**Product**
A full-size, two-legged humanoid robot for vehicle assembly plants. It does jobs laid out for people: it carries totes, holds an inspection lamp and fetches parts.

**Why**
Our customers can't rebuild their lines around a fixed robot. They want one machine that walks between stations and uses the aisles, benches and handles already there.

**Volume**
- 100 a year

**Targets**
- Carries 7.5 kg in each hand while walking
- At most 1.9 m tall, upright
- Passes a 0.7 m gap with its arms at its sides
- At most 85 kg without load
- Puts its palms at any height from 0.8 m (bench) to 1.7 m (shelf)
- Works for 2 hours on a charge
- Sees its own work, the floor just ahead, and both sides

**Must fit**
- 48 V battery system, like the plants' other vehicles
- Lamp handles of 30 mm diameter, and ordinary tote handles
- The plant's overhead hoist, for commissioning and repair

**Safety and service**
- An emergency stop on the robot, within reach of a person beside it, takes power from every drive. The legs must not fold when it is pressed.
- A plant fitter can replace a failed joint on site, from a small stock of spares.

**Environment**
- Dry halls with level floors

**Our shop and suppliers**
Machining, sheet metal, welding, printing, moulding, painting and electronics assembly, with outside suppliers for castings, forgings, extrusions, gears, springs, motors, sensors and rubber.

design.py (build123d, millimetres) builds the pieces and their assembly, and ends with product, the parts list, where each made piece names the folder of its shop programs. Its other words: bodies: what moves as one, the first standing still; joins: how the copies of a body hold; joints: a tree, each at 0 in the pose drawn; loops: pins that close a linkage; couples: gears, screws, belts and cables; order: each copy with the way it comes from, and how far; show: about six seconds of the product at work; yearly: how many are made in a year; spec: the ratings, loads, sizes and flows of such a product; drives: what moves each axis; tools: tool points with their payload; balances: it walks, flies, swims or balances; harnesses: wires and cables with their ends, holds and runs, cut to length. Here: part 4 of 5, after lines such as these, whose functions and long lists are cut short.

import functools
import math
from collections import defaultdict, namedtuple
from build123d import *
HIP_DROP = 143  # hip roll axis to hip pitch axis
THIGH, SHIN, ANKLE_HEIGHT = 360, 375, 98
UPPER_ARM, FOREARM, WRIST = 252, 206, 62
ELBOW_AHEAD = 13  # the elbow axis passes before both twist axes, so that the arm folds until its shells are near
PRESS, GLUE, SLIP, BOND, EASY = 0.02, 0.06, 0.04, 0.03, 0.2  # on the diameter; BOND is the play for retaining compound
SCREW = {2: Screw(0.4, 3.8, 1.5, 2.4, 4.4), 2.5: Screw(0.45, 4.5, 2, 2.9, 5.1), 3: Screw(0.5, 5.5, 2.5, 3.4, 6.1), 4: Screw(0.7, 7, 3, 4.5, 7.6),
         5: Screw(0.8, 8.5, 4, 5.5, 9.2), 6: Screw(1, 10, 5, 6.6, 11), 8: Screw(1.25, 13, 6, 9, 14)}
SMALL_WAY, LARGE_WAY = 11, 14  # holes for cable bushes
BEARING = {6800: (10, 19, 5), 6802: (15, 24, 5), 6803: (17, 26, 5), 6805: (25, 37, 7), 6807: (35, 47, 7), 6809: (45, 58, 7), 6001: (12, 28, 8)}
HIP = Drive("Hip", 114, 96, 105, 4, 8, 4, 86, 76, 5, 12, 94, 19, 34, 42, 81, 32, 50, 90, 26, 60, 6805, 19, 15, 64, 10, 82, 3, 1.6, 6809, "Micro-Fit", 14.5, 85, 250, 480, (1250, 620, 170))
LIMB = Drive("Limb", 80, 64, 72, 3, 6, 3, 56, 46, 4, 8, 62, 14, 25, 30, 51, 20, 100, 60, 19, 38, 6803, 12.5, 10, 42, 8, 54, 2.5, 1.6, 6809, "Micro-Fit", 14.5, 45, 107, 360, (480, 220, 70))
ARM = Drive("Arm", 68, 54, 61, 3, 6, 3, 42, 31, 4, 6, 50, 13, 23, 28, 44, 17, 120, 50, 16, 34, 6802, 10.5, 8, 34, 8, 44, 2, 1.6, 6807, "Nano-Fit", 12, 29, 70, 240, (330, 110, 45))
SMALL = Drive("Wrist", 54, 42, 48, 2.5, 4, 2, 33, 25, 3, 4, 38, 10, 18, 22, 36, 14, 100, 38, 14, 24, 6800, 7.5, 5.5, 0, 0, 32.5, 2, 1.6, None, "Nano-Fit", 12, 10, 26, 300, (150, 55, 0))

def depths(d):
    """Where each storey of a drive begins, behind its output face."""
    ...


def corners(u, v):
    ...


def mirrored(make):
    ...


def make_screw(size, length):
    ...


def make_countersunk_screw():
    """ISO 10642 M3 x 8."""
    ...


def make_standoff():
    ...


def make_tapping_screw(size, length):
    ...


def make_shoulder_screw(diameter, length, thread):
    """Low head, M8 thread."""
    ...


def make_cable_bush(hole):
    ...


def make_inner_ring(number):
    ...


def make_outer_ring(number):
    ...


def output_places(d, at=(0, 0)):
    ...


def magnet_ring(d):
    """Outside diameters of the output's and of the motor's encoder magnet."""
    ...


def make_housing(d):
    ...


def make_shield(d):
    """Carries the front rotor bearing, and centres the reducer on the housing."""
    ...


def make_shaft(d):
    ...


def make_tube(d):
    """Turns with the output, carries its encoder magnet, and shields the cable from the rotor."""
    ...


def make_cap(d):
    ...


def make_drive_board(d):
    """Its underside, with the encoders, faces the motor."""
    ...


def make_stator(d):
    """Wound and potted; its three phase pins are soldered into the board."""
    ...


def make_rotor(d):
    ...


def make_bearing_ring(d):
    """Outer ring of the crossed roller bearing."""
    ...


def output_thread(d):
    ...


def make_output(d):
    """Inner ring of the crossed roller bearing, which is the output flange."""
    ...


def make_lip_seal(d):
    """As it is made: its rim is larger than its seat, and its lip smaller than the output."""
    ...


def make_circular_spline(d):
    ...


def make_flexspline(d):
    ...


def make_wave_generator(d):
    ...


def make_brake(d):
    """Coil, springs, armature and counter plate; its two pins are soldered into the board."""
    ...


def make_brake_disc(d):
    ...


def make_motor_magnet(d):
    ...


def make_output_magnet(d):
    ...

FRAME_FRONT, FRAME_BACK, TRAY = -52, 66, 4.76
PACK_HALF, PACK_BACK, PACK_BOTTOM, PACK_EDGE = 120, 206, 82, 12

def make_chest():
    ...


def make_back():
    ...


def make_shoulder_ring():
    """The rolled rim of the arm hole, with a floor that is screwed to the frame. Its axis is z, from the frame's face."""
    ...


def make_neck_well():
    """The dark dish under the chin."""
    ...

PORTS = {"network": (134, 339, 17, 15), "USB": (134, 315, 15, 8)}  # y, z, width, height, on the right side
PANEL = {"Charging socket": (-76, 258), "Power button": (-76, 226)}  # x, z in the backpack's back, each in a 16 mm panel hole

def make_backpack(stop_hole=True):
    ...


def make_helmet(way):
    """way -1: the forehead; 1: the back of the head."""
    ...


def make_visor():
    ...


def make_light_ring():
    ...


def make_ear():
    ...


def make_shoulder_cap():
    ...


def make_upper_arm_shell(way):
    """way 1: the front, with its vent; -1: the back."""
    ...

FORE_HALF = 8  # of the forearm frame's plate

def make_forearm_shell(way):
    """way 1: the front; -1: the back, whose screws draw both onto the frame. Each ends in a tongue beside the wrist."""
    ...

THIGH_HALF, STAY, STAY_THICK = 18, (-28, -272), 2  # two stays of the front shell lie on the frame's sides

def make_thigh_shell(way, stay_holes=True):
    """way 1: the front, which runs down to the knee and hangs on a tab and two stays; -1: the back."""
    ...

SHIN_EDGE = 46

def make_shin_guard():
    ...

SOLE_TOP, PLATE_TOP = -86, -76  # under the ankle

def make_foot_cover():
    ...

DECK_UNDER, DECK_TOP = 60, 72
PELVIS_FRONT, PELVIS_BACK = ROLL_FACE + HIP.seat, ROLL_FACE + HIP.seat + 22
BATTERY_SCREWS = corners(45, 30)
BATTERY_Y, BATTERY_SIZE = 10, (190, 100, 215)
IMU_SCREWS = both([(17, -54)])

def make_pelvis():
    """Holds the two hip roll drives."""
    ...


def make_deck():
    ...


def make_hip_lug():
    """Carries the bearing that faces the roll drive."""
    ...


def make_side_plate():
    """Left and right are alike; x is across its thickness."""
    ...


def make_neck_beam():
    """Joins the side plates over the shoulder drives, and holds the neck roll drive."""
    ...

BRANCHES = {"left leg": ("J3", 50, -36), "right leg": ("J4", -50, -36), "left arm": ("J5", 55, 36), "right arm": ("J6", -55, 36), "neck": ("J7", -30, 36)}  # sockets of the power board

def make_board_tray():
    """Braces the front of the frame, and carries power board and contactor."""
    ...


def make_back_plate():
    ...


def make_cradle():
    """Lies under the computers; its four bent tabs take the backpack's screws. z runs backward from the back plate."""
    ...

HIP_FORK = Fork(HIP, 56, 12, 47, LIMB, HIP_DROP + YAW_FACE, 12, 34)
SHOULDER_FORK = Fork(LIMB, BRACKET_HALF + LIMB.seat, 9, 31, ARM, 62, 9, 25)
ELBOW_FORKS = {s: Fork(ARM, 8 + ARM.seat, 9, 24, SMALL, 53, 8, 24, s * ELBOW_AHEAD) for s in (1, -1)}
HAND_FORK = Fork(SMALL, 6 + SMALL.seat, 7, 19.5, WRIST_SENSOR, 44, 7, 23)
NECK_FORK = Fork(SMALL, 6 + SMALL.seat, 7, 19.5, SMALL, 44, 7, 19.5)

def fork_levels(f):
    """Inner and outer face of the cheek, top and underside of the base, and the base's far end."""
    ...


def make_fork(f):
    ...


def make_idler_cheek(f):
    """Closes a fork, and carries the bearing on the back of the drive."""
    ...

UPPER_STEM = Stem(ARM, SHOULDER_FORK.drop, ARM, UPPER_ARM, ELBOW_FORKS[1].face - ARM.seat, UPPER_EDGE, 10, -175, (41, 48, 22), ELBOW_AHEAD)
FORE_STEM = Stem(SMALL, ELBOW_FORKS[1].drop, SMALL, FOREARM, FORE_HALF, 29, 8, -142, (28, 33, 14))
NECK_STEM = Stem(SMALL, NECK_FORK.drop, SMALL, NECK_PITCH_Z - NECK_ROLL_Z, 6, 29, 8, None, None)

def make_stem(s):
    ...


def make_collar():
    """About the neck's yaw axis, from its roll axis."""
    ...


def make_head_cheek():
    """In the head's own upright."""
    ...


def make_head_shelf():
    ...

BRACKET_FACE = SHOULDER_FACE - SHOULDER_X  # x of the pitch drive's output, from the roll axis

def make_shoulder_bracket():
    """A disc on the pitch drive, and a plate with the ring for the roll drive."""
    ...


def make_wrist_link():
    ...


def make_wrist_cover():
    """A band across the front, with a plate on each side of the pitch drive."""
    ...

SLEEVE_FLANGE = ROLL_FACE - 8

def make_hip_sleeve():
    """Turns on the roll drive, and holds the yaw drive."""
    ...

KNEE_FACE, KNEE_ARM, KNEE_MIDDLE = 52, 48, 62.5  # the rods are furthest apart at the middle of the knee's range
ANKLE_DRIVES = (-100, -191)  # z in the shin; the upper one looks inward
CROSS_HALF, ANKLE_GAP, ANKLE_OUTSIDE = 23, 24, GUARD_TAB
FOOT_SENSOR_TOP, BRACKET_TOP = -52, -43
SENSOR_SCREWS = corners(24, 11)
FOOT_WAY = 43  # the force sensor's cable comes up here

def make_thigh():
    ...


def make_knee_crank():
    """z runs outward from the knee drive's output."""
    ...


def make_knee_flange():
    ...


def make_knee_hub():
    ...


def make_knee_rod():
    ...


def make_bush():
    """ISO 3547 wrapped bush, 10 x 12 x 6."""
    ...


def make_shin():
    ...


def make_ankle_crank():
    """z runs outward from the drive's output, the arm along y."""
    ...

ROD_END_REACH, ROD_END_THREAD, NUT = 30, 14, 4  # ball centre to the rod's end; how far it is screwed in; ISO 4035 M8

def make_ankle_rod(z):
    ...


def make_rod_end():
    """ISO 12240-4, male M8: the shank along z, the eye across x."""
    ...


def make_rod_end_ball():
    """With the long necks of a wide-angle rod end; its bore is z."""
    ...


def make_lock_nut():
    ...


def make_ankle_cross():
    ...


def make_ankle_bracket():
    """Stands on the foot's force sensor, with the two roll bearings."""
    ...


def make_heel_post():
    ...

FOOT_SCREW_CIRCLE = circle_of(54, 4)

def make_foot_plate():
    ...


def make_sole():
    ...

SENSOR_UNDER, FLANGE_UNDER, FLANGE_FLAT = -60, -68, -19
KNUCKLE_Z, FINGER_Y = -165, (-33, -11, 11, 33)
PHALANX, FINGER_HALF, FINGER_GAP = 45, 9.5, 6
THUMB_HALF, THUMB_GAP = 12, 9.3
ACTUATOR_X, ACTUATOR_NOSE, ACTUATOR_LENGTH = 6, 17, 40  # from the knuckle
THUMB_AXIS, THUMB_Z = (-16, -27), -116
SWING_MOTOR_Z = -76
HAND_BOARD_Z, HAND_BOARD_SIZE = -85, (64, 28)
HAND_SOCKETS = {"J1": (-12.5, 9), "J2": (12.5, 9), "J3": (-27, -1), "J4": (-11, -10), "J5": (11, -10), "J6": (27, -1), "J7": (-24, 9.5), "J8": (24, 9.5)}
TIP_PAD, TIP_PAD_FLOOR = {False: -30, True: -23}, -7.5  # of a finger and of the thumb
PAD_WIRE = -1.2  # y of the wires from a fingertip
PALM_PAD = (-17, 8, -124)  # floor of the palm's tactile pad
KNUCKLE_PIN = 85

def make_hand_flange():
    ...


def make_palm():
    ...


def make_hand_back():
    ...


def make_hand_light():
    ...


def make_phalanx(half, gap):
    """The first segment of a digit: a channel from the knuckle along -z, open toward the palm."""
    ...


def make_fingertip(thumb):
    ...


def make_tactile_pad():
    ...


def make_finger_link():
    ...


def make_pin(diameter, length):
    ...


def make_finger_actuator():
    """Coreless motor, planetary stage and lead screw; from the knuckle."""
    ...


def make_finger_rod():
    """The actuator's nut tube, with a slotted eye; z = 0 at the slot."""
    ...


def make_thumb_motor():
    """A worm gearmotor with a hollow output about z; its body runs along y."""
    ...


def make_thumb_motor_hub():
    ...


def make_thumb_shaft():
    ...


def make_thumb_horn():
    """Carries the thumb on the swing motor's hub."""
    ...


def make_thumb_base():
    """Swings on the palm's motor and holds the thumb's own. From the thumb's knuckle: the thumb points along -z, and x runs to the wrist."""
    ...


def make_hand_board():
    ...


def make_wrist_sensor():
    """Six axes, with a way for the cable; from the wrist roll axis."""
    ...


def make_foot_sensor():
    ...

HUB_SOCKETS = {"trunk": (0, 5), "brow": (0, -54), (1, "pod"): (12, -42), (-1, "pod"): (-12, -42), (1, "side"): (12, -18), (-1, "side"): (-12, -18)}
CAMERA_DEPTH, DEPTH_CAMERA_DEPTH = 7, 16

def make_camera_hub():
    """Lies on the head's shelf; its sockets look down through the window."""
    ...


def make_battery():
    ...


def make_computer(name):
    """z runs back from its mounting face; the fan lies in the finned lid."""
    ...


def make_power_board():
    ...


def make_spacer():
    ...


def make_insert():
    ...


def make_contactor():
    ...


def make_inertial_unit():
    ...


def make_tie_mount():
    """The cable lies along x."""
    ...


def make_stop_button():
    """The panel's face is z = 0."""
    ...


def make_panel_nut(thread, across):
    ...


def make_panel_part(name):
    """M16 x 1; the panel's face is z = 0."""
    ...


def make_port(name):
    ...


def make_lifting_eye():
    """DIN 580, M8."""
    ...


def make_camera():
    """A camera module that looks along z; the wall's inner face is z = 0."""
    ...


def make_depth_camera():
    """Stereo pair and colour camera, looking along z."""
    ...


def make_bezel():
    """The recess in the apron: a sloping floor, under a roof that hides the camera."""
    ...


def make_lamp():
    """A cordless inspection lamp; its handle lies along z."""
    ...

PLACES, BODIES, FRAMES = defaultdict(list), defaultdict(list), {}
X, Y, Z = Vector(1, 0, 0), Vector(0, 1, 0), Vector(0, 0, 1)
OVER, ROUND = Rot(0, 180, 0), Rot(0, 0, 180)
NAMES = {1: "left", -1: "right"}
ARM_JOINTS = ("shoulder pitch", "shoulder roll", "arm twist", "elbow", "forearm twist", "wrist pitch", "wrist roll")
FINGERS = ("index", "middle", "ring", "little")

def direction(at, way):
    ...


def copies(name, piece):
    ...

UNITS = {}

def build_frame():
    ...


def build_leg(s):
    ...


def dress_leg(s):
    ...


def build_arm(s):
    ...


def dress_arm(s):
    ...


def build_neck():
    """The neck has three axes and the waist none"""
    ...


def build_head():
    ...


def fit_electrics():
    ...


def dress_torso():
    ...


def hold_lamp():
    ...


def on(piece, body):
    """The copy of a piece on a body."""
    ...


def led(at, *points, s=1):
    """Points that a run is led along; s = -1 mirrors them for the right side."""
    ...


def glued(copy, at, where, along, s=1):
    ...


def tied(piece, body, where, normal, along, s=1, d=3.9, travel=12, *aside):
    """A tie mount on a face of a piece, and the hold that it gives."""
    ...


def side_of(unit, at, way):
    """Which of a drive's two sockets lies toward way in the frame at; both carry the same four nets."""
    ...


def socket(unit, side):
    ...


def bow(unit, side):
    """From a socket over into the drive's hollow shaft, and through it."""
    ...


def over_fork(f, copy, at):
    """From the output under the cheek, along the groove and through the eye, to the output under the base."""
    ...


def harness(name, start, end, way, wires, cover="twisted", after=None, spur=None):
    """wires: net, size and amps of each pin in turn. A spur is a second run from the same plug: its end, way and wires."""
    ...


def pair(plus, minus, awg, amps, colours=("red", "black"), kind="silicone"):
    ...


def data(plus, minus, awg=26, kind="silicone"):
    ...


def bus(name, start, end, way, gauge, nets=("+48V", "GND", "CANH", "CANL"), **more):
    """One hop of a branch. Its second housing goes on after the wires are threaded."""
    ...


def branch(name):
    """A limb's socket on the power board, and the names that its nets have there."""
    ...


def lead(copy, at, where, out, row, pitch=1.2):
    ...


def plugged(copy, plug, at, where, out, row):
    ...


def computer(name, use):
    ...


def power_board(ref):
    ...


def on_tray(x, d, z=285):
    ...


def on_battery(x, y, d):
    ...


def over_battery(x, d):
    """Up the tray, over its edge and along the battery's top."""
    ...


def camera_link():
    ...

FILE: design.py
def camera_plug(piece, k, deep):
    return plugged(f"{piece}-{k}", "JST SH 4", PLACES[piece][k - 1], (0, 0, -deep), -Z, X)


def hub_plug(use):
    return {**plugged("Camera hub-1", "JST SH 4", PLACES["Camera hub"][0], (*HUB_SOCKETS[use], 0), -Z, Y), "keyed": "numbered sleeve"}


def wire_leg(s):
    n, t, out = NAMES[s], FRAMES["torso"], X * s
    roll, yaw, hip, knee, tilt = (f"{n} {name}" for name in ("hip roll", "hip yaw", "hip pitch", "knee", "ankle roll"))
    sleeve, thigh, shin, foot = (FRAMES[name] for name in (roll, hip, knee, tilt))
    a, b, c, d, e, f = (UNITS[f"{n} {name}"] for name in ("hip roll", "hip yaw", "hip pitch", "knee crank", "upper crank", "lower crank"))
    fork = FRAMES[yaw] * Pos(0, 0, -HIP_DROP) * (ROUND if s < 0 else Pos()) * Rot(180, 0, 0)
    start, nets = branch(f"{n} leg")
    bus(f"{n} leg feed", start, socket(a, side_of(a, t, -out)), [
        *led(t, (50, -91, 170), (52, -80, 150), s=s), tied("Board tray", "torso", (52, FRAME_FRONT - TRAY, 122), (0, -1, 0), (0, 0, -1), s),
        *led(t, (52, -60, 92), (52, -55, 66), (50, -46, 50), (47, -20, 48), s=s), tied("Deck", "torso", (46, 10, DECK_UNDER), (0, 0, -1), (0, 1, 0), s),
        *led(t, (38, 45, 46), (20, 80, 31), s=s), tied("Pelvis", "torso", (14, PELVIS_BACK - 7, 34), (0, 0, -1), (0, 1, 0), s, 3.9, 8), *led(t, (22, 135, 22), (45, 162, 7), (72, 172, 0), s=s)], "leg", nets)
    bus(f"{n} hip roll", socket(a, side_of(a, t, out)), {**socket(b, side_of(b, sleeve, out)), "after": on("Hip fork", yaw)}, [
        *bow(a, side_of(a, t, out)), *led(sleeve, (0, 50, 0), (0, 42, 5)), tied("Hip sleeve", roll, (0, SLEEVE_FLANGE, 29), (0, -1, 0), (0, 0, 1), 1, 3.9, 5),
        *led(sleeve, (1, 37, 43), (8, 22, 50), (14, 6, 47), s=s)], "leg", after=on("Hip sleeve", roll))
    bus(f"{n} hip yaw", socket(b, side_of(b, sleeve, -out)), socket(c, side_of(c, thigh, -Y)), [
        *bow(b, side_of(b, sleeve, -out)), *over_fork(HIP_FORK, on("Hip fork", yaw), fork)[::-1], *bow(c, side_of(c, thigh, -Y))[::-1]], "leg")
    rear = KNEE_FACE - depths(HIP).rear
    bus(f"{n} thigh", socket(c, side_of(c, thigh, Y)), socket(d, side_of(d, thigh, Y)), [
        *led(thigh, (-61, 18, -8), (-61, 25, -35), (-56, 27, -75), s=s), glued(d.housing.replace("housing", "cap"), thigh, (rear - 2, 27, -102), (0, 0, -1), s),
        *led(thigh, (-60, 27, -118), (-65, 26.5, -132), s=s)], "leg")
    bus(f"{n} knee", socket(d, side_of(d, thigh, -Y)), socket(e, side_of(e, shin, -Y)), [
        *led(thigh, (-64, -3, -150), (-56, 4, -185), (-32, 18, -213), s=s), tied("Thigh frame", hip, (-THIGH_HALF, 20, -232), (-1, 0, 0), (0, 0, -1), s),
        *led(thigh, (-30, 14, -275), (-50, 4, -320), (-58, 0, -348), (-48, 0, -THIGH), (0, 0, -THIGH), (48, 0, -THIGH), s=s),
        *led(shin, (60, -4, -5), (63, -16, -22), (52, -22, -45), s=s), tied("Shin frame", knee, (ANKLE_OUTSIDE, -27, -57), (1, 0, 0), (0, 0, -1), s),
        *led(shin, (46, -24, -74), (56, -18, -90), s=s)], "leg")
    bus(f"{n} shin", socket(e, side_of(e, shin, Y)), socket(f, side_of(f, shin, -Y)), [
        *led(shin, (56, 8, -108), (52, -20, -122), (42, -44, -124), (26, -53, -128), s=s), tied("Shin frame", knee, (0, -SHIN_EDGE, -146), (0, -1, 0), (-1, 0, -0.7), s, 3.3),
        *led(shin, (-26, -53, -165), (-42, -42, -177), (-55, -22, -188), s=s)], "shoulder")
    sensor = lead(on("Foot force sensor", tilt), foot, (0, 35, -64), Y, X)
    bus(f"{n} ankle", {**socket(f, side_of(f, shin, Y)), "fitted_in_place": True}, sensor, [  # the sensor's own lead is threaded up through the bush, then gets its housing
        *led(shin, (-54, 16, -200), (-46, 14, -235), (-34, 8, -270), (-20, 14, -285), s=s), tied("Shin frame", knee, (-ANKLE_GAP, 24, -305), (1, 0, 0), (0, 0, -1), s, 2.7),
        *led(foot, (-8, 34, 40), (0, 52, 5), (0, 43, -14), s=s), tied("Ankle bracket", tilt, (0, ANKLE_OUTSIDE, -28), (0, 1, 0), (0, 0, -1), 1, 2.7), *led(foot, (0, FOOT_WAY, -47), (0, 44, -59))], "sensor",
        after=[name for name in BODIES[f"{n} ankle pitch"] if name.startswith("Ankle pin")][-1])


def wire_arm(s):
    n, t, out, sided = NAMES[s], FRAMES["torso"], X * s, ROUND if s < 0 else Pos()
    names = pitch, roll, twist, elbow, turn, flex, tilt = [f"{n} {name}" for name in ARM_JOINTS]
    a, b, c, d, e, f, g = (UNITS[name] for name in names)
    shoulder, lift, upper, bent, fore, wrist, hand = (FRAMES[name] for name in names)
    hand, board = hand * sided, on("Hand board", tilt)
    start, nets = branch(f"{n} arm")
    bus(f"{n} arm feed", start, socket(a, side_of(a, t, -Y)), [
        *led(t, (55, -90, 258), (55, -74, 272), s=s), on_tray(s * 55, 3.4),
        *led(t, (54, -56, 315), (50, -35, 355), (51, -25, 375), s=s)], "shoulder", nets)
    bus(f"{n} shoulder pitch", socket(a, side_of(a, t, Y)), socket(b, side_of(b, shoulder, -out)), [
        *bow(a, side_of(a, t, Y)), *led(shoulder, (-88, 1, 0), (-81, 8, 0), s=s), tied("Shoulder bracket", pitch, (BRACKET_FACE + 8, 23, 0), (1, 0, 0), (0, 1, 0), s, 3.4, 24, Y * s * 110),
        *led(shoulder, (-74, 40, 0), (-50, 54, 4), (-24, 56, 19), s=s)], "shoulder")
    bus(f"{n} shoulder roll", socket(b, side_of(b, shoulder, out)), socket(c, side_of(c, upper, out)), [
        *bow(b, side_of(b, shoulder, out)), *over_fork(SHOULDER_FORK, on("Shoulder fork", roll), lift * Rot(0, 0, -90)), *bow(c, side_of(c, upper, out))[::-1]], "shoulder")
    bus(f"{n} upper arm", socket(c, side_of(c, upper, -out)), socket(d, side_of(d, upper, Y)), [
        *led(upper, (-13, 6, -158), s=s), tied("Upper arm frame", twist, (-UPPER_STEM.half, 20, -188), (-1, 0, 0), (0, 0, -1), s, 3.3),
        *led(upper * Pos(0, -ELBOW_AHEAD, 0), (-20, 32, -222), (-34, 34, -242), (-49, 27, -UPPER_ARM), (-52, 17, -UPPER_ARM), s=s)], "shoulder")
    bus(f"{n} elbow", socket(d, side_of(d, upper, -Y)), socket(e, side_of(e, fore, out)), [
        *led(bent, (-55, -1, -16), (-54, 9, -32), (-42, ELBOW_AHEAD, -39), s=s),
        tied(f"{n.title()} elbow fork", elbow, (-21, ELBOW_AHEAD, fork_levels(ELBOW_FORKS[s])[2]), (0, 0, 1), (1, 0, 0), s, 3, 5, Y * 60),
        *led(bent, (-8, ELBOW_AHEAD, -41), (-1, ELBOW_AHEAD, -47), s=s), *bow(e, side_of(e, fore, out))[::-1]], "arm")
    bus(f"{n} forearm", socket(e, side_of(e, fore, -out)), socket(f, side_of(f, fore, -out)), [
        *led(fore, (-11, 5, -125), (-4, 13, -132), (0, 13, -146), s=s), tied("Forearm frame", turn, (0, FORE_HALF, -164), (0, 1, 0), (0, 0, -1), s, 3),
        *led(fore, (-3, 24, -178), (-8, 38, -190), (-11, 40, -201), s=s)], "arm")
    bus(f"{n} wrist pitch", socket(f, side_of(f, fore, out)), socket(g, side_of(g, wrist, -Y)), [
        *bow(f, side_of(f, fore, out)), *led(wrist, (0, -29, -0.5), (0, -33, -6)), glued(on("Wrist link", flex), wrist, (0, -33.4, -15), (0, 0, -1)),
        *led(wrist, (0, -37, -28), (-6, -38.5, -42), (-20, -36, -55), (-36, -25, -61), (-42, -16, -WRIST), s=s)], "arm")
    bus(f"{n} wrist roll", socket(g, side_of(g, wrist, Y)), {"board": board, "ref": "J1"}, [
        *bow(g, side_of(g, wrist, Y)), *over_fork(HAND_FORK, on("Hand fork", tilt), hand), *led(hand, (0, 0, -66), (3, 0, -74), (12, 0, -76), (20, -5, -76))], "hand",
        ("+48V>FEED", "GND", "CANH", "CANL"))
    bus(f"{n} wrist sensor", {"board": board, "ref": "J2"}, lead(on("Wrist force sensor", tilt), hand, (21.3, 0, SENSOR_UNDER), -Z, Y), led(hand, (20, 10, -77), (22, 2, -72)), "sensor")


def wire_neck():
    t, lean, neck = FRAMES["torso"], FRAMES["neck roll"], FRAMES["neck yaw"]
    a, b = UNITS["neck roll"], UNITS["neck yaw"]
    start, nets = branch("neck")
    bus("neck feed", start, socket(a, side_of(a, t, -X)), [
        *led(t, (-30, -90, 258), (-30, -74, 272)), on_tray(-30, 3),
        *led(t, (-30, -56, 300), (-28, -30, 300)), on_battery(-26, 25, 3), *led(t, (-22, 46, 320), (-13, 50, 400))], "arm", nets)
    bus("neck roll", socket(a, side_of(a, t, X)), socket(b, side_of(b, neck, X)), [
        *bow(a, side_of(a, t, X)), *over_fork(NECK_FORK, on("Neck fork", "neck roll"), lean * Rot(0, 0, -90) * Rot(180, 0, 0)), *bow(b, side_of(b, neck, X))[::-1]], "arm")


def wire_hand(s):
    """Each socket of the hand board from J3 to J8 takes one drive and one tactile pad."""
    n, body = NAMES[s], f"{NAMES[s]} wrist roll"
    hand, board, sockets = FRAMES[body] * (ROUND if s < 0 else Pos()), on("Hand board", body), list(HAND_SOCKETS)

    def digit(name, ref, motor, way, pad_end, pad_way):
        touch = pair(f"TOUCH{sockets.index(ref) - 1}", "GND", 32, 0.01, ("white", "black"), "PTFE")
        harness(name, {"board": board, "ref": ref, "fitted_in_place": True, "keyed": "numbered sleeve"}, motor, way, pair("+12V", "GND", 32, 0.15, kind="PTFE") + data("TX", "RX", 32, "PTFE"), spur=(pad_end, pad_way, touch))

    def to_tip(name, thumb):
        first, tip = FRAMES[name], FRAMES[f"{name} tip"]
        way = [*led(first, (0, -3, -14), (1, -3, -26), (-6, -3, -37)), *led(tip, (-8, PAD_WIRE, -7))]
        return lead(on("Tactile pad", f"{name} tip"), tip, (TIP_PAD_FLOOR - 0.6, PAD_WIRE, TIP_PAD[thumb] + 8), Z, Y, 0.7), way

    for k, (finger, y) in enumerate(zip(FINGERS[::s], FINGER_Y)):
        name, (u, v), side = f"{n} {finger} finger", HAND_SOCKETS[sockets[2 + k]], math.copysign(9, -y)
        motor = lead([copy for copy in BODIES[body] if copy.startswith("Finger actuator")][k], hand, (11, y, KNUCKLE_Z + ACTUATOR_NOSE + ACTUATOR_LENGTH), Z, Y, 0.7)
        pad_end, onward = to_tip(name, False)
        way = [*led(hand, (17, u, HAND_BOARD_Z + v - 4), (13.5, y + side / 2, -104)), glued(motor["on"], hand, (12.8, y + side / 3, -113), (0, side / 20, -1)),
               *led(hand, (9, y + side, -123), (-2, y + side * 0.8, -129), (-6.5, y, -137), (-7, y, KNUCKLE_Z + 10), (-9.5, y + PAD_WIRE, KNUCKLE_Z + 4), (-7, y + PAD_WIRE, KNUCKLE_Z - 2)), *onward]
        digit(f"{n} finger {k + 1}", sockets[2 + k], {**motor, "by": "solder"}, led(hand, (17, u, HAND_BOARD_Z + v - 3), (13, y, -102)), pad_end, way)
    near, far = ("J7", "J8")[::s]
    (x, y), (pad_x, pad_y, pad_z), knuckle = THUMB_AXIS, PALM_PAD, FRAMES[f"{n} thumb root"]
    digit(f"{n} palm", far, lead(on("Thumb motor", body), hand, (x + 5, s * (y + 24), SWING_MOTOR_Z), X, Y, 0.7), led(hand, (18, s * 18, -76), (14, s * 5, -77), (4, 0, -76)),
          {**lead(on("Tactile pad", body), hand, (pad_x - 2.4, s * pad_y, pad_z + 8), Z, Y, 0.7), "by": "solder"}, led(hand, (18, s * 22, -82), (16, s * 6, -104), (9, 0, -112), (-6, s * 5, -112), (-16, s * pad_y, -112)))
    pad_end, onward = to_tip(f"{n} thumb", True)
    inward = [*led(hand, (18, -s * 21, -82), (16, -s * 6, -104), (9, 0, -112), (-4, -s * 4, -113))]
    digit(f"{n} thumb", near, lead(on("Thumb motor", f"{n} thumb swing"), knuckle, (4, 0, 5), Z, Y, 0.7), inward,
          pad_end, [*led(hand, (19, -s * 22, -84), (16, -s * 21, -106), (6, -s * 22, -122)), *led(knuckle, (-10, -2, 6), (-10, -4, -6)), *onward])


def wire_torso():
    t, front = FRAMES["torso"], FRAME_FRONT - TRAY
    harness("battery lead", {**power_board("J1"), "exit": direction(t, Z)}, lead("Battery-1", t, (0, 46, DECK_TOP + BATTERY_SIZE[2]), Z, X, 7),
            [*led(t, (0, -88, 275), (0, -80, 295), (0, -60, 301)), on_battery(0, -22, 9.8), *led(t, (0, 5, 305), (0, 22, 322), (0, 42, 316))],
            pair("GND", "BATTERY", 12, 20, ("black", "red")), "braid")
    harness("contactor", {**power_board("J2"), "exit": direction(t, -Z)}, lead("Contactor-1", t, (0, front - 15, 127), Z, X, 7), led(t, (0, -86, 160), (0, -76, 143)), pair("+48V", "BATTERY", 12, 18, ("orange", "red")), "braid")
    harness("contactor coil", power_board("J11"), lead("Contactor-1", t, (19, front - 15, 118), X, Y), led(t, (23, -80, 168), (28, -76, 140), (27, -72, 122)), pair("COIL", "GND", 26, 0.05))
    harness("inertial unit", power_board("J12"), lead("Inertial unit-1", t, (-7, IMU_SCREWS[0][1] - 10, DECK_TOP + 7), -Y, X),
            [*led(t, (-24, -80, 168), (-36, -68, 148)), tied("Board tray", "torso", (-38, front, 130), (0, -1, 0), (0, 0, -1), 1, 2.7), *led(t, (-38, -68, 105), (-20, -76, 84))],
            pair("STOP", "GND", 26, 0.02) + data("CAN5H", "CAN5L"))
    limbs = range(1, len(BRANCHES) + 1)
    supply = pair("LOGIC", "GND", 22, 1)
    wires = [supply[0], *[data(f"CAN{k}H", "")[0] for k in limbs], supply[1], *[data("", f"CAN{k}L")[1] for k in limbs]]
    harness("motion computer", power_board("J8"), computer("Motion computer", "bus"),
            [*led(t, (30, -92, 258), (36, -76, 272)), *over_battery(38, 4.8), *led(t, (56, 52, 302), (68, 72, 306), (68, 88, 290), (60, 87, 255))], wires, "braid")
    harness("vision computer", power_board("J9"), computer("Vision computer", "power"),
            [*led(t, (-68, -90, 234), (-70, -72, 265)), *over_battery(-70, 2.6), *led(t, (-74, 60, 304), (-77, 86, 306))], pair("LOGIC", "GND", 22, 1.3))
    harness("computer link", computer("Motion computer", "link"), computer("Vision computer", "link"), led(t, (64, 108, 245), (70, 108, 258)), data("TX+", "TX-") + data("RX+", "RX-"))


def wire_head():
    t, neck, level = FRAMES["torso"], FRAMES["neck yaw"], FRAMES["neck pitch"]
    b, c = UNITS["neck yaw"], UNITS["neck pitch"]
    bus("neck", socket(b, side_of(b, neck, -X)), socket(c, side_of(c, neck, -Y)), led(neck, (-13, 0, 116), (-20, -4, 129), (-31, -9, 143), (-41, -12, 151), (-44, -12, 157)), "arm", after="Head cheek-1")
    harness("head trunk", computer("Vision computer", "head"), hub_plug("trunk"), [
        *led(t, (20, 84, 385), (26, 70, 394), (32, 58, 378), (22, 59, 362)), tied("Back plate", "torso", (6, FRAME_BACK, 372), (0, -1, 0), (-1, 0, 1), 1, 2.4),
        *led(t, (-22, 56, 400), (-28, 44, 430), (-17, 29, 452)), *led(neck, (-13, 29, 70), (-12, 28, 110), (-5, 31, 132)),
        tied("Neck frame", "neck yaw", (0, NECK_STEM.edge, 150), (0, 1, 0), (0, 0, 1), 1, 2.4), *led(neck, (0, 33, 175)), *led(level, (0, 2, 50), (0, 5, 75))],
        pair("+12V", "GND", 28, 0.7) + data("D+", "D-", 28), after="Camera hub-1")
    harness("brow camera", hub_plug("brow"), camera_plug("Depth camera", 1, DEPTH_CAMERA_DEPTH), led(level, (0, -56, 76), (0, -80, 62), (0, -100, 80)), camera_link(), after="Camera hub-1")
    for s in NAMES:
        for k, (use, way) in enumerate((("pod", [(16, -44, 72), (48, -56, 45), (68, -66, 30)]), ("side", [(12, -20, 74), (20, -28, 56), (50, -28, 46)])), 2 - s):
            harness(f"{NAMES[s]} {use} camera", hub_plug((s, use)), camera_plug("Ear camera", k, CAMERA_DEPTH), led(level, *way, s=s), camera_link(), after="Camera hub-1")


def wire_covers():
    """What goes to the chest and the backpack is plugged as they are fitted."""
    t, button = FRAMES["torso"], PLACES["Stop button"][0]
    harness("stop button", power_board("J10"), {**lead("Stop button-1", button, (0, 0, -34), -Z, X, 8), "by": "screw"},
            [*led(t, (-70, -80, 210), (-82, -70, 250)), *over_battery(-83, 2), *led(t, (-82, 60, 320), (-74, 100, 358), (-64, 150, 350), (-30, 165, 335), (-6, 150, 345))], pair("STOP", "COIL", 26, 0.05), after="@computers")
    harness("chest camera", computer("Vision computer", "chest"), camera_plug("Depth camera", len(PLACES["Depth camera"]), DEPTH_CAMERA_DEPTH),
            [*led(t, (70, 90, 328), (80, 62, 310)), *over_battery(84, 2)[::-1], on_tray(84, 2, 150), *led(t, (70, -76, 118), (40, -88, 100), (10, -84, 92))], camera_link(), after="@computers")
    for name, z, wires in (("Charging socket", 260, pair("CHARGE", "GND", 20, 5)), ("Power button", 241, pair("ON", "GND", 26, 0.01))):
        x, level = PANEL[name]
        harness(name.lower(), lead("Battery-1", t, (x, BATTERY_Y + BATTERY_SIZE[1] / 2, z), Y, X, 3), {**lead(f"{name}-1", PLACES[name][0], (0, 0, -20), -Z, X, 5), "by": "screw"},
                led(t, (x, 95, z), (x - 22, 125, z - 6), (x - 18, 150, level - 6), (x, 168, level)), wires, after="@computers")
    for name, wires in (("network", [core for k in range(1, 5) for core in data(f"PAIR{k}+", f"PAIR{k}-", 28)]), ("USB", pair("+5V", "GND", 28, 0.9) + data("D+", "D-", 28))):
        y, z, _, _ = PORTS[name]
        harness(f"{name} socket", computer("Vision computer", name), lead(f"{name[0].upper()}{name[1:]} socket-1", t, (16 - PACK_HALF, y, z), X, Y), led(t, (-68, 122, z), (-74, 160, z), (-90, 160, z), (-94, 138, z)), wires, after="@computers")


build_frame()
for side in NAMES:
    build_leg(side)
fit_electrics()
wire_torso()
for side in NAMES:
    wire_leg(side)
    build_arm(side)
    wire_arm(side)
    wire_hand(side)
build_neck()
wire_neck()
build_head()
wire_head()
dress_torso()
wire_covers()
for side in NAMES:
    dress_leg(side)
    dress_arm(side)
hold_lamp()
if __name__ == "__main__":
    assembly = Compound(children=[
        *copies("Deck", make_deck()),  # Deck
        *copies("Cable bush 14", make_cable_bush(LARGE_WAY)),  # Cable bush 14
        *copies("Pelvis", make_pelvis()),  # Pelvis
        *copies("Side plate", make_side_plate()),  # Side plate
        *copies("Neck beam", make_neck_beam()),  # Neck beam
        *copies("Lifting eye", make_lifting_eye()),  # Lifting eye
        *copies("Hip sleeve", make_hip_sleeve()),  # Hip sleeve
        *copies("Hip lug", make_hip_lug()),  # Hip lug
        *copies("Hip fork", make_fork(HIP_FORK)),  # Hip fork
        *copies("Thigh frame", make_thigh()),  # Thigh frame
        *copies("Knee crank", make_knee_crank()),  # Knee crank
        *copies("Hip idler cheek", make_idler_cheek(HIP_FORK)),  # Hip idler cheek
        *copies("Shin frame", make_shin()),  # Shin frame
        *copies("Ankle crank", make_ankle_crank()),  # Ankle crank
        *copies("Ankle cross", make_ankle_cross()),  # Ankle cross
        *copies("Ankle pin", make_shoulder_screw(12 - BOND, 12, 11)),  # Ankle pin
        *copies("Knee flange", make_knee_flange()),  # Knee flange
        *copies("Knee hub", make_knee_hub()),  # Knee hub
        *copies("Knee rod", make_knee_rod()),  # Knee rod
        *copies("Knee rod bush", make_bush()),  # Knee rod bush
        *copies("Knee rod pin", make_shoulder_screw(10, 7, 9)),  # Knee rod pin
        *copies("Foot plate", make_foot_plate()),  # Foot plate
        *copies("Foot force sensor", make_foot_sensor()),  # Foot force sensor
        *copies("Foot cover", make_foot_cover()),  # Foot cover
        *copies("Sole", make_sole()),  # Sole
        *copies("Ankle bracket", make_ankle_bracket()),  # Ankle bracket
        *copies("Cable bush 11", make_cable_bush(SMALL_WAY)),  # Cable bush 11
        *copies("Heel post", make_heel_post()),  # Heel post
        *copies("Long ankle rod", make_ankle_rod(ANKLE_DRIVES[0])),  # Long ankle rod
        *copies("Rod end", make_rod_end()),  # Rod end
        *copies("Rod end ball", make_rod_end_ball()),  # Rod end ball
        *copies("Lock nut", make_lock_nut()),  # Lock nut
        *copies("Short ankle rod", make_ankle_rod(ANKLE_DRIVES[1])),  # Short ankle rod
        *copies("Battery", make_battery()),  # Battery
        *copies("Inertial unit", make_inertial_unit()),  # Inertial unit
        *copies("Board tray", make_board_tray()),  # Board tray
        *copies("Board spacer", make_spacer()),  # Board spacer
        *copies("Power board", make_power_board()),  # Power board
        *copies("Contactor", make_contactor()),  # Contactor
        *copies("Back plate", make_back_plate()),  # Back plate
        *copies("Computer cradle", make_cradle()),  # Computer cradle
        *copies("Motion computer", make_computer("Motion computer")),  # Motion computer
        *copies("Vision computer", make_computer("Vision computer")),  # Vision computer
        *copies("Tie mount", make_tie_mount()),  # Tie mount
        *copies("Shoulder ring", make_shoulder_ring()),  # Shoulder ring
        *copies("Shoulder bracket", make_shoulder_bracket()),  # Shoulder bracket
        *copies("Upper arm frame", make_stem(UPPER_STEM)),  # Upper arm frame
        *copies("Shoulder fork", make_fork(SHOULDER_FORK)),  # Shoulder fork
        *copies("Shoulder idler cheek", make_idler_cheek(SHOULDER_FORK)),  # Shoulder idler cheek
        *copies("Forearm frame", make_stem(FORE_STEM)),  # Forearm frame
        *copies("Left elbow fork", make_fork(ELBOW_FORKS[1])),  # Left elbow fork
        *copies("Wrist link", make_wrist_link()),  # Wrist link
        *copies("Left elbow idler cheek", make_idler_cheek(ELBOW_FORKS[1])),  # Left elbow idler cheek
        *copies("Left palm", make_palm()),  # Left palm
        *copies("Tactile pad", make_tactile_pad()),  # Tactile pad
        *copies("Thumb motor", make_thumb_motor()),  # Thumb motor
        *copies("Thumb motor hub", make_thumb_motor_hub()),  # Thumb motor hub
        *copies("Thumb base", make_thumb_base()),  # Thumb base
        *copies("Thumb horn", make_thumb_horn()),  # Thumb horn
        *copies("Thumb tip", make_fingertip(True)),  # Thumb tip
        *copies("Finger link", make_finger_link()),  # Finger link
        *copies("Thumb segment", make_phalanx(THUMB_HALF, THUMB_GAP)),  # Thumb segment
        *copies("Thumb shaft", make_thumb_shaft()),  # Thumb shaft
        *copies("Finger actuator", make_finger_actuator()),  # Finger actuator
        *copies("Finger actuator rod", make_finger_rod()),  # Finger actuator rod
        *copies("Fingertip", make_fingertip(False)),  # Fingertip
        *copies("Finger segment", make_phalanx(FINGER_HALF, FINGER_GAP)),  # Finger segment
        *copies("Knuckle pin", make_pin(3, KNUCKLE_PIN)),  # Knuckle pin
        *copies("Hand board", make_hand_board()),  # Hand board
        *copies("Wrist force sensor", make_wrist_sensor()),  # Wrist force sensor
        *copies("Hand fork", make_fork(HAND_FORK)),  # Hand fork
        *copies("Hand flange", make_hand_flange()),  # Hand flange
        *copies("Right elbow fork", make_fork(ELBOW_FORKS[-1])),  # Right elbow fork
        *copies("Right elbow idler cheek", make_idler_cheek(ELBOW_FORKS[-1])),  # Right elbow idler cheek
        *copies("Right palm", mirrored(make_palm)),  # Right palm
        *copies("Neck frame", make_stem(NECK_STEM)),  # Neck frame
        *copies("Neck fork", make_fork(NECK_FORK)),  # Neck fork
        *copies("Neck well", make_neck_well()),  # Neck well
        *copies("Neck collar", make_collar()),  # Neck collar
        *copies("Head cheek", make_head_cheek()),  # Head cheek
        *copies("Head shelf", make_head_shelf()),  # Head shelf
        *copies("Camera hub", make_camera_hub()),  # Camera hub
        *copies("Visor", make_visor()),  # Visor
        *copies("Depth camera", make_depth_camera()),  # Depth camera
        *copies("Helmet front", make_helmet(-1)),  # Helmet front
        *copies("Helmet back", make_helmet(1)),  # Helmet back
        *copies("Left ear", make_ear()),  # Left ear
        *copies("Left light ring", make_light_ring()),  # Left light ring
        *copies("Ear camera", make_camera()),  # Ear camera
        *copies("Right ear", mirrored(make_ear)),  # Right ear
        *copies("Right light ring", mirrored(make_light_ring)),  # Right light ring
        *copies("Back shell", make_back()),  # Back shell
        *copies("Chest shell", make_chest()),  # Chest shell
        *copies("Threaded insert", make_insert()),  # Threaded insert
        *copies("Apron bezel", make_bezel()),  # Apron bezel
        *copies("Standoff", make_standoff()),  # Standoff
        *copies("Backpack", make_backpack()),  # Backpack
        *copies("Stop button", make_stop_button()),  # Stop button
        *copies("Stop button nut", make_panel_nut(22, 26)),  # Stop button nut
        *copies("Charging socket", make_panel_part("Charging socket")),  # Charging socket
        *copies("Panel nut", make_panel_nut(16, 19)),  # Panel nut
        *copies("Power button", make_panel_part("Power button")),  # Power button
        *copies("Network socket", make_port("network")),  # Network socket
        *copies("USB socket", make_port("USB")),  # USB socket
        *copies("Countersunk screw", make_countersunk_screw()),  # Countersunk screw
        *copies("Thigh front shell", make_thigh_shell(1)),  # Thigh front shell
        *copies("Thigh back shell", make_thigh_shell(-1)),  # Thigh back shell
        *copies("Shin guard", make_shin_guard()),  # Shin guard
        *copies("Shoulder cap", make_shoulder_cap()),  # Shoulder cap
        *copies("Wrist cover", make_wrist_cover()),  # Wrist cover
        *copies("Upper arm front shell", make_upper_arm_shell(1)),  # Upper arm front shell
        *copies("Forearm front shell", make_forearm_shell(1)),  # Forearm front shell
        *copies("Upper arm back shell", make_upper_arm_shell(-1)),  # Upper arm back shell
        *copies("Forearm back shell", make_forearm_shell(-1)),  # Forearm back shell
        *copies("Left hand back", make_hand_back()),  # Left hand back
        *copies("Left hand light", make_hand_light()),  # Left hand light
        *copies("Right hand back", mirrored(make_hand_back)),  # Right hand back
        *copies("Right hand light", mirrored(make_hand_light)),  # Right hand light
        *copies("Inspection lamp", make_lamp()),  # Inspection lamp
        *copies("Arm housing", make_housing(ARM)),  # Arm housing
        *copies("Arm stator", make_stator(ARM)),  # Arm stator
        *copies("Arm shaft", make_shaft(ARM)),  # Arm shaft
        *copies("Arm rotor", make_rotor(ARM)),  # Arm rotor
        *copies("Arm shield", make_shield(ARM)),  # Arm shield
        *copies("Arm wave generator", make_wave_generator(ARM)),  # Arm wave generator
        *copies("Arm circular spline", make_circular_spline(ARM)),  # Arm circular spline
        *copies("Arm flexspline", make_flexspline(ARM)),  # Arm flexspline
        *copies("Arm bearing ring", make_bearing_ring(ARM)),  # Arm bearing ring
        *copies("Arm output", make_output(ARM)),  # Arm output
        *copies("Arm lip seal", make_lip_seal(ARM)),  # Arm lip seal
        *copies("Arm encoder tube", make_tube(ARM)),  # Arm encoder tube
        *copies("Arm motor magnet", make_motor_magnet(ARM)),  # Arm motor magnet
        *copies("Arm output magnet", make_output_magnet(ARM)),  # Arm output magnet
        *copies("Arm board", make_drive_board(ARM)),  # Arm board
        *copies("Arm cap", make_cap(ARM)),  # Arm cap
        *copies("Arm brake", make_brake(ARM)),  # Arm brake
        *copies("Arm brake disc", make_brake_disc(ARM)),  # Arm brake disc
        *copies("Hip housing", make_housing(HIP)),  # Hip housing
        *copies("Hip stator", make_stator(HIP)),  # Hip stator
        *copies("Hip shaft", make_shaft(HIP)),  # Hip shaft
        *copies("Hip rotor", make_rotor(HIP)),  # Hip rotor
        *copies("Hip shield", make_shield(HIP)),  # Hip shield
        *copies("Hip wave generator", make_wave_generator(HIP)),  # Hip wave generator
        *copies("Hip circular spline", make_circular_spline(HIP)),  # Hip circular spline
        *copies("Hip flexspline", make_flexspline(HIP)),  # Hip flexspline
        *copies("Hip bearing ring", make_bearing_ring(HIP)),  # Hip bearing ring
        *copies("Hip output", make_output(HIP)),  # Hip output
        *copies("Hip lip seal", make_lip_seal(HIP)),  # Hip lip seal
        *copies("Hip encoder tube", make_tube(HIP)),  # Hip encoder tube
        *copies("Hip brake", make_brake(HIP)),  # Hip brake
        *copies("Hip brake disc", make_brake_disc(HIP)),  # Hip brake disc
        *copies("Hip motor magnet", make_motor_magnet(HIP)),  # Hip motor magnet
        *copies("Hip output magnet", make_output_magnet(HIP)),  # Hip output magnet
        *copies("Hip board", make_drive_board(HIP)),  # Hip board
        *copies("Hip cap", make_cap(HIP)),  # Hip cap
        *copies("Limb housing", make_housing(LIMB)),  # Limb housing
        *copies("Limb stator", make_stator(LIMB)),  # Limb stator
        *copies("Limb shaft", make_shaft(LIMB)),  # Limb shaft
        *copies("Limb rotor", make_rotor(LIMB)),  # Limb rotor
        *copies("Limb shield", make_shield(LIMB)),  # Limb shield
        *copies("Limb wave generator", make_wave_generator(LIMB)),  # Limb wave generator
        *copies("Limb circular spline", make_circular_spline(LIMB)),  # Limb circular spline
        *copies("Limb flexspline", make_flexspline(LIMB)),  # Limb flexspline
        *copies("Limb bearing ring", make_bearing_ring(LIMB)),  # Limb bearing ring
        *copies("Limb output", make_output(LIMB)),  # Limb output
        *copies("Limb lip seal", make_lip_seal(LIMB)),  # Limb lip seal
        *copies("Limb encoder tube", make_tube(LIMB)),  # Limb encoder tube
        *copies("Limb motor magnet", make_motor_magnet(LIMB)),  # Limb motor magnet
        *copies("Limb output magnet", make_output_magnet(LIMB)),  # Limb output magnet
        *copies("Limb board", make_drive_board(LIMB)),  # Limb board
        *copies("Limb cap", make_cap(LIMB)),  # Limb cap
        *copies("Limb brake", make_brake(LIMB)),  # Limb brake
        *copies("Limb brake disc", make_brake_disc(LIMB)),  # Limb brake disc
        *copies("Wrist housing", make_housing(SMALL)),  # Wrist housing
        *copies("Wrist stator", make_stator(SMALL)),  # Wrist stator
        *copies("Wrist shaft", make_shaft(SMALL)),  # Wrist shaft
        *copies("Wrist rotor", make_rotor(SMALL)),  # Wrist rotor
        *copies("Wrist shield", make_shield(SMALL)),  # Wrist shield
        *copies("Wrist wave generator", make_wave_generator(SMALL)),  # Wrist wave generator
        *copies("Wrist circular spline", make_circular_spline(SMALL)),  # Wrist circular spline
        *copies("Wrist flexspline", make_flexspline(SMALL)),  # Wrist flexspline
        *copies("Wrist bearing ring", make_bearing_ring(SMALL)),  # Wrist bearing ring
        *copies("Wrist output", make_output(SMALL)),  # Wrist output
        *copies("Wrist lip seal", make_lip_seal(SMALL)),  # Wrist lip seal
        *copies("Wrist encoder tube", make_tube(SMALL)),  # Wrist encoder tube
        *copies("Wrist motor magnet", make_motor_magnet(SMALL)),  # Wrist motor magnet
        *copies("Wrist output magnet", make_output_magnet(SMALL)),  # Wrist output magnet
        *copies("Wrist board", make_drive_board(SMALL)),  # Wrist board
        *copies("Wrist cap", make_cap(SMALL)),  # Wrist cap
        *copies("Bearing 6001 inner", make_inner_ring(6001)),  # Bearing 6001 inner
        *copies("Bearing 6001 outer", make_outer_ring(6001)),  # Bearing 6001 outer
        *copies("Bearing 6800 inner", make_inner_ring(6800)),  # Bearing 6800 inner
        *copies("Bearing 6800 outer", make_outer_ring(6800)),  # Bearing 6800 outer
        *copies("Bearing 6802 inner", make_inner_ring(6802)),  # Bearing 6802 inner
        *copies("Bearing 6802 outer", make_outer_ring(6802)),  # Bearing 6802 outer
        *copies("Bearing 6803 inner", make_inner_ring(6803)),  # Bearing 6803 inner
        *copies("Bearing 6803 outer", make_outer_ring(6803)),  # Bearing 6803 outer
        *copies("Bearing 6805 inner", make_inner_ring(6805)),  # Bearing 6805 inner
        *copies("Bearing 6805 outer", make_outer_ring(6805)),  # Bearing 6805 outer
        *copies("Bearing 6807 inner", make_inner_ring(6807)),  # Bearing 6807 inner
        *copies("Bearing 6807 outer", make_outer_ring(6807)),  # Bearing 6807 outer
        *copies("Bearing 6809 inner", make_inner_ring(6809)),  # Bearing 6809 inner
        *copies("Bearing 6809 outer", make_outer_ring(6809)),  # Bearing 6809 outer
        *copies("Pin 2x10", make_pin(2, 10)),  # Pin 2x10
        *copies("Pin 2x18", make_pin(2, 18)),  # Pin 2x18
        *copies("Pin 2x24", make_pin(2, 24)),  # Pin 2x24
        *copies("Screw M2.5x12", make_screw(2.5, 12)),  # Screw M2.5x12
        *copies("Screw M2.5x16", make_screw(2.5, 16)),  # Screw M2.5x16
        *copies("Screw M2.5x22", make_screw(2.5, 22)),  # Screw M2.5x22
        *copies("Screw M2x10", make_screw(2, 10)),  # Screw M2x10
        *copies("Screw M3x10", make_screw(3, 10)),  # Screw M3x10
        *copies("Screw M3x12", make_screw(3, 12)),  # Screw M3x12
        *copies("Screw M3x14", make_screw(3, 14)),  # Screw M3x14
        *copies("Screw M3x16", make_screw(3, 16)),  # Screw M3x16
        *copies("Screw M3x20", make_screw(3, 20)),  # Screw M3x20
        *copies("Screw M3x30", make_screw(3, 30)),  # Screw M3x30
        *copies("Screw M3x8", make_screw(3, 8)),  # Screw M3x8
        *copies("Screw M4x12", make_screw(4, 12)),  # Screw M4x12

        *copies("Screw M4x14", make_screw(4, 14)),  # Screw M4x14
        *copies("Screw M4x16", make_screw(4, 16)),  # Screw M4x16
        *copies("Screw M4x18", make_screw(4, 18)),  # Screw M4x18
        *copies("Screw M4x30", make_screw(4, 30)),  # Screw M4x30
        *copies("Screw M4x45", make_screw(4, 45)),  # Screw M4x45
        *copies("Screw M4x8", make_screw(4, 8)),  # Screw M4x8
        *copies("Screw M5x12", make_screw(5, 12)),  # Screw M5x12
        *copies("Screw M5x14", make_screw(5, 14)),  # Screw M5x14
        *copies("Screw M5x18", make_screw(5, 18)),  # Screw M5x18
        *copies("Screw M5x20", make_screw(5, 20)),  # Screw M5x20
        *copies("Screw M6x16", make_screw(6, 16)),  # Screw M6x16
        *copies("Screw M6x22", make_screw(6, 22)),  # Screw M6x22
        *copies("Screw M6x30", make_screw(6, 30)),  # Screw M6x30
        *copies("Screw M8x30", make_screw(8, 30)),  # Screw M8x30
        *copies("Tapping screw 2.2x6.5", make_tapping_screw(2.2, 6.5)),  # Tapping screw 2.2x6.5
        *copies("Tapping screw 2.2x9.5", make_tapping_screw(2.2, 9.5)),  # Tapping screw 2.2x9.5
        *copies("Tapping screw 2.9x13", make_tapping_screw(2.9, 13)),  # Tapping screw 2.9x13
        *copies("Tapping screw 2.9x25", make_tapping_screw(2.9, 25)),  # Tapping screw 2.9x25
    ])

ALLOY, SHEET, STEEL, STAINLESS, NYLON, PLASTIC = "aluminium 7075-T6", "aluminium 5052-H32", "alloy steel 42CrMo4", "stainless steel 304", "PA12", "PC-ABS"
GREY, DARK, SILVER, ANODISED, BRIGHT, BOARD = "#5c5b60 paint", "#2f2f33 paint", "#a9a7a4 paint", "#25262a aluminium", "aluminium", "#14324a plastic"


def made(folder, material, finish):
    return {"folder": folder, "material": material, "finish": finish}


def bought(name, finish, grams, threads=(), **more):
    return {"bought": name, "finish": finish, "grams": grams, **({"threads": threads} if threads else {}), **more}


def taps(size, places, start, end):
    return [{"male": False, "d": size, "pitch": SCREW[size].pitch, "from": [*at, start], "to": [*at, end]} for at in places]


def stud(size, start, end):
    return [{"male": True, "d": size, "pitch": SCREW[size].pitch, "from": [0, 0, start], "to": [0, 0, end]}]


def drive_pieces(d):
    gear, motor, brake = d.grams
    reducer = f"strain wave reducer size {d.size}, {d.ratio}:1, with crossed roller bearing"
    frameless = f"frameless motor {d.motor} x {d.stator}, 48 V, {d.rated / d.ratio / 0.75:.2g} N m rated, {d.peak / d.ratio / 0.75:.2g} N m peak"
    holding = f"spring-applied brake {d.brake} x {d.brake_length}, 48 V"
    folder = d.name.lower()
    pieces = {
        "housing": made(f"{folder}_housing", ALLOY, ANODISED), "shield": made(f"{folder}_shield", ALLOY, BRIGHT), "cap": made(f"{folder}_cap", ALLOY, ANODISED),
        "shaft": made(f"{folder}_shaft", STEEL, "steel"), "encoder tube": made(f"{folder}_encoder_tube", ALLOY, BRIGHT), "board": made(f"{folder}_board", "FR4", BOARD),
        "stator": bought(frameless, "copper", round(0.68 * motor)), "rotor": bought(frameless, "nickel", round(0.32 * motor)),
        "bearing ring": bought(reducer, "blackened steel", round(0.26 * gear)), "circular spline": bought(reducer, "blackened steel", round(0.32 * gear)),
        "output": bought(reducer, "steel", round(0.3 * gear), taps(d.out_bolt, output_places(d), 0, -output_thread(d))),
        "flexspline": bought(reducer, "steel", round(0.04 * gear)), "wave generator": bought(reducer, "steel", round(0.08 * gear)),
        "lip seal": bought(f"lip seal {d.boss} x {d.race} x 2.2", "black rubber", round(d.race / 30, 1), material="rubber NBR"),
        "brake": bought(holding, "blackened steel", round(0.8 * brake)), "brake disc": bought(holding, "steel", round(0.2 * brake)),
        "motor magnet": bought(f"encoder magnet ring {magnet_ring(d)[1]}, 19 bit", "dark grey plastic", round(magnet_ring(d)[1] / 6, 1)),
        "output magnet": bought(f"encoder magnet ring {magnet_ring(d)[0]}, 19 bit", "dark grey plastic", round(magnet_ring(d)[0] / 12, 1))}
    return {f"{d.name} {name}": piece for name, piece in pieces.items() if f"{d.name} {name}" in PLACES}


def standard_pieces():
    """Screws, pins and ball bearings, by their names."""
    pieces = {}
    for name in PLACES:
        kind, size = name.split()[0], name.split()[-1]
        if kind == "Screw":
            pieces[name] = {"bought": f"ISO4762 {size}", "finish": "blackened steel"}
        elif kind == "Tapping":
            pieces[name] = {"bought": f"TAPPING {size}", "finish": "blackened steel"}
        elif kind == "Pin":
            pieces[name] = bought(f"hardened hinge pin {size}, knurled at one end", "steel", round(int(size[2:]) / 40, 2))  # its knurl isn't drawn
        elif kind == "Bearing":
            number = int(name.split()[1])
            inside, outside, width = BEARING[number]
            pieces[name] = {"bought": f"BEARING {number}"} if inside <= 25 else bought(f"thin ball bearing {number}, {inside} x {outside} x {width}", "steel", round(outside * (0.2 if size == "inner" else 0.42)))
    return pieces


def leg(side, *angles):
    return {f"{side} {name}": angle for name, angle in zip(("hip roll", "hip yaw", "hip pitch", "knee", "ankle pitch", "ankle roll"), angles)}


def arm(side, *angles):
    return {f"{side} {name}": angle for name, angle in zip(ARM_JOINTS, angles)}


def head(roll, yaw, pitch):
    return {"neck roll": roll, "neck yaw": yaw, "neck pitch": pitch}


product = {
    "name": "UBTECH Walker S1 humanoid robot",
    "yearly": 100,
    "pieces": {
        "Deck": made("deck", ALLOY, ANODISED),
        "Cable bush 14": bought("nylon cable grommet bush for a 14 hole", "black plastic", 0.3),
        "Pelvis": made("pelvis", ALLOY, ANODISED),
        "Side plate": made("side_plate", ALLOY, ANODISED),
        "Neck beam": made("neck_beam", ALLOY, ANODISED),
        "Lifting eye": bought("eye bolt DIN 580 M8", "zinc steel", 50, stud(8, 0, -13)),
        "Hip sleeve": made("hip_sleeve", ALLOY, ANODISED),
        "Hip lug": made("hip_lug", ALLOY, ANODISED),
        "Hip fork": made("hip_fork", ALLOY, ANODISED),
        "Thigh frame": made("thigh_frame", ALLOY, ANODISED),
        "Knee crank": made("knee_crank", ALLOY, ANODISED),
        "Hip idler cheek": made("hip_idler_cheek", ALLOY, ANODISED),
        "Shin frame": made("shin_frame", ALLOY, ANODISED),
        "Ankle crank": made("ankle_crank", ALLOY, ANODISED),
        "Ankle cross": made("ankle_cross", STEEL, "blackened steel"),
        "Ankle pin": bought("low-head shoulder screw 12 f9 x 12 M8, class 12.9", "blackened steel", 19, stud(8, -12, -23)),
        "Knee flange": made("knee_flange", ALLOY, BRIGHT),
        "Knee hub": made("knee_hub", ALLOY, ANODISED),
        "Knee rod": made("knee_rod", STAINLESS, STAINLESS),
        "Knee rod bush": bought("wrapped plain bush 10 x 12 x 6", "bronze", 1.6),
        "Knee rod pin": bought("low-head shoulder screw 10 x 7 M8, class 12.9", "blackened steel", 12, stud(8, -7, -16)),
        "Foot plate": made("foot_plate", ALLOY, ANODISED),
        "Foot force sensor": bought("six-axis force sensor 4000 N, 200 N m, 12-60 V, CAN", "aluminium", 280, taps(5, SENSOR_SCREWS, FOOT_SENSOR_TOP, FOOT_SENSOR_TOP - 10) + taps(5, FOOT_SCREW_CIRCLE, PLATE_TOP, PLATE_TOP + 10)),
        "Foot cover": made("foot_cover", PLASTIC, GREY),
        "Sole": made("sole", "rubber", "black rubber"),
        "Ankle bracket": made("ankle_bracket", ALLOY, ANODISED),
        "Cable bush 11": bought("nylon cable grommet bush for an 11 hole", "black plastic", 0.2),
        "Heel post": made("heel_post", ALLOY, ANODISED),
        "Long ankle rod": made("long_ankle_rod", ALLOY, ANODISED),
        "Rod end": bought("wide-angle rod end M8", "zinc steel", 26, stud(8, ROD_END_REACH + ROD_END_THREAD, 16)),
        "Rod end ball": bought("wide-angle rod end M8", "chrome", 22),
        "Lock nut": {"bought": "ISO4035 M8"},
        "Short ankle rod": made("short_ankle_rod", ALLOY, ANODISED),
        "Battery": bought("lithium-ion battery pack 48 V 20 Ah in its case, with BMS, thermistor, on-off input, 30 A main fuse and 5 A charge port", "#2b3a55 plastic", 6800, taps(6, BATTERY_SCREWS, 0, 12)),
        "Inertial unit": bought("inertial measurement unit 12-60 V 0.5 W, CAN", "#c86a1e paint", 20),
        "Board tray": made("board_tray", SHEET, "aluminium"),
        "Board spacer": bought("spacer sleeve 3.2 x 6 x 8", "brass", 1.4),
        "Power board": made("power_board", "FR4", BOARD),
        "Contactor": bought("DC contactor 60 V 50 A, coil 48 V 2 W", "black plastic", 130),
        "Back plate": made("back_plate", SHEET, "aluminium"),
        "Computer cradle": made("computer_cradle", SHEET, "aluminium"),
        "Motion computer": bought("real-time box computer 36-60 V 45 W with fan, five CAN FD ports and Ethernet", "black paint", 1100, taps(4, corners(37.5, 37.5), 0, 9)),
        "Vision computer": bought("embedded GPU computer 36-60 V 60 W with fan, radio and camera links", "dark grey paint", 1400, taps(4, corners(37.5, 37.5), 0, 9)),
        "Tie mount": bought("adhesive cable tie mount 10 x 10", "black plastic", 0.3),
        "Shoulder ring": made("shoulder_ring", PLASTIC, GREY),
        "Shoulder bracket": made("shoulder_bracket", ALLOY, ANODISED),
        "Upper arm frame": made("upper_arm_frame", ALLOY, ANODISED),
        "Shoulder fork": made("shoulder_fork", ALLOY, ANODISED),
        "Shoulder idler cheek": made("shoulder_idler_cheek", ALLOY, ANODISED),
        "Forearm frame": made("forearm_frame", ALLOY, ANODISED),
        "Left elbow fork": made("left_elbow_fork", ALLOY, BRIGHT),
        "Wrist link": made("wrist_link", ALLOY, ANODISED),
        "Left elbow idler cheek": made("left_elbow_idler_cheek", ALLOY, BRIGHT),
        "Left palm": made("left_palm", NYLON, GREY),
        "Tactile pad": bought("tactile pressure array 10 x 16, silicone faced", "#8d8d90 plastic", 0.7),
        "Thumb motor": bought("micro servo 12 V 0.75 N m: coreless motor, worm gear and encoder", "black paint", 14),
        "Thumb motor hub": bought("micro servo 12 V 0.75 N m: coreless motor, worm gear and encoder", "brass", 2),
        "Thumb base": made("thumb_base", NYLON, SILVER),
        "Thumb horn": bought("steel servo horn 22 with a 4 mm square", "blackened steel", 6),
        "Thumb tip": made("thumb_tip", NYLON, SILVER),
        "Finger link": made("finger_link", STAINLESS, STAINLESS),
        "Thumb segment": made("thumb_segment", NYLON, SILVER),
        "Thumb shaft": bought("key steel DIN 6880 4 x 4 x 24", "steel", 3),
        "Finger actuator": bought("micro linear actuator 12 V 150 N: coreless motor, planetary stage and lead screw", "black paint", 18),
        "Finger actuator rod": bought("micro linear actuator 12 V 150 N: coreless motor, planetary stage and lead screw", "stainless steel 304", 3),
        "Fingertip": made("fingertip", NYLON, SILVER),
        "Finger segment": made("finger_segment", NYLON, SILVER),
        "Knuckle pin": made("knuckle_pin", STAINLESS, STAINLESS),
        "Hand board": made("hand_board", "FR4", BOARD),
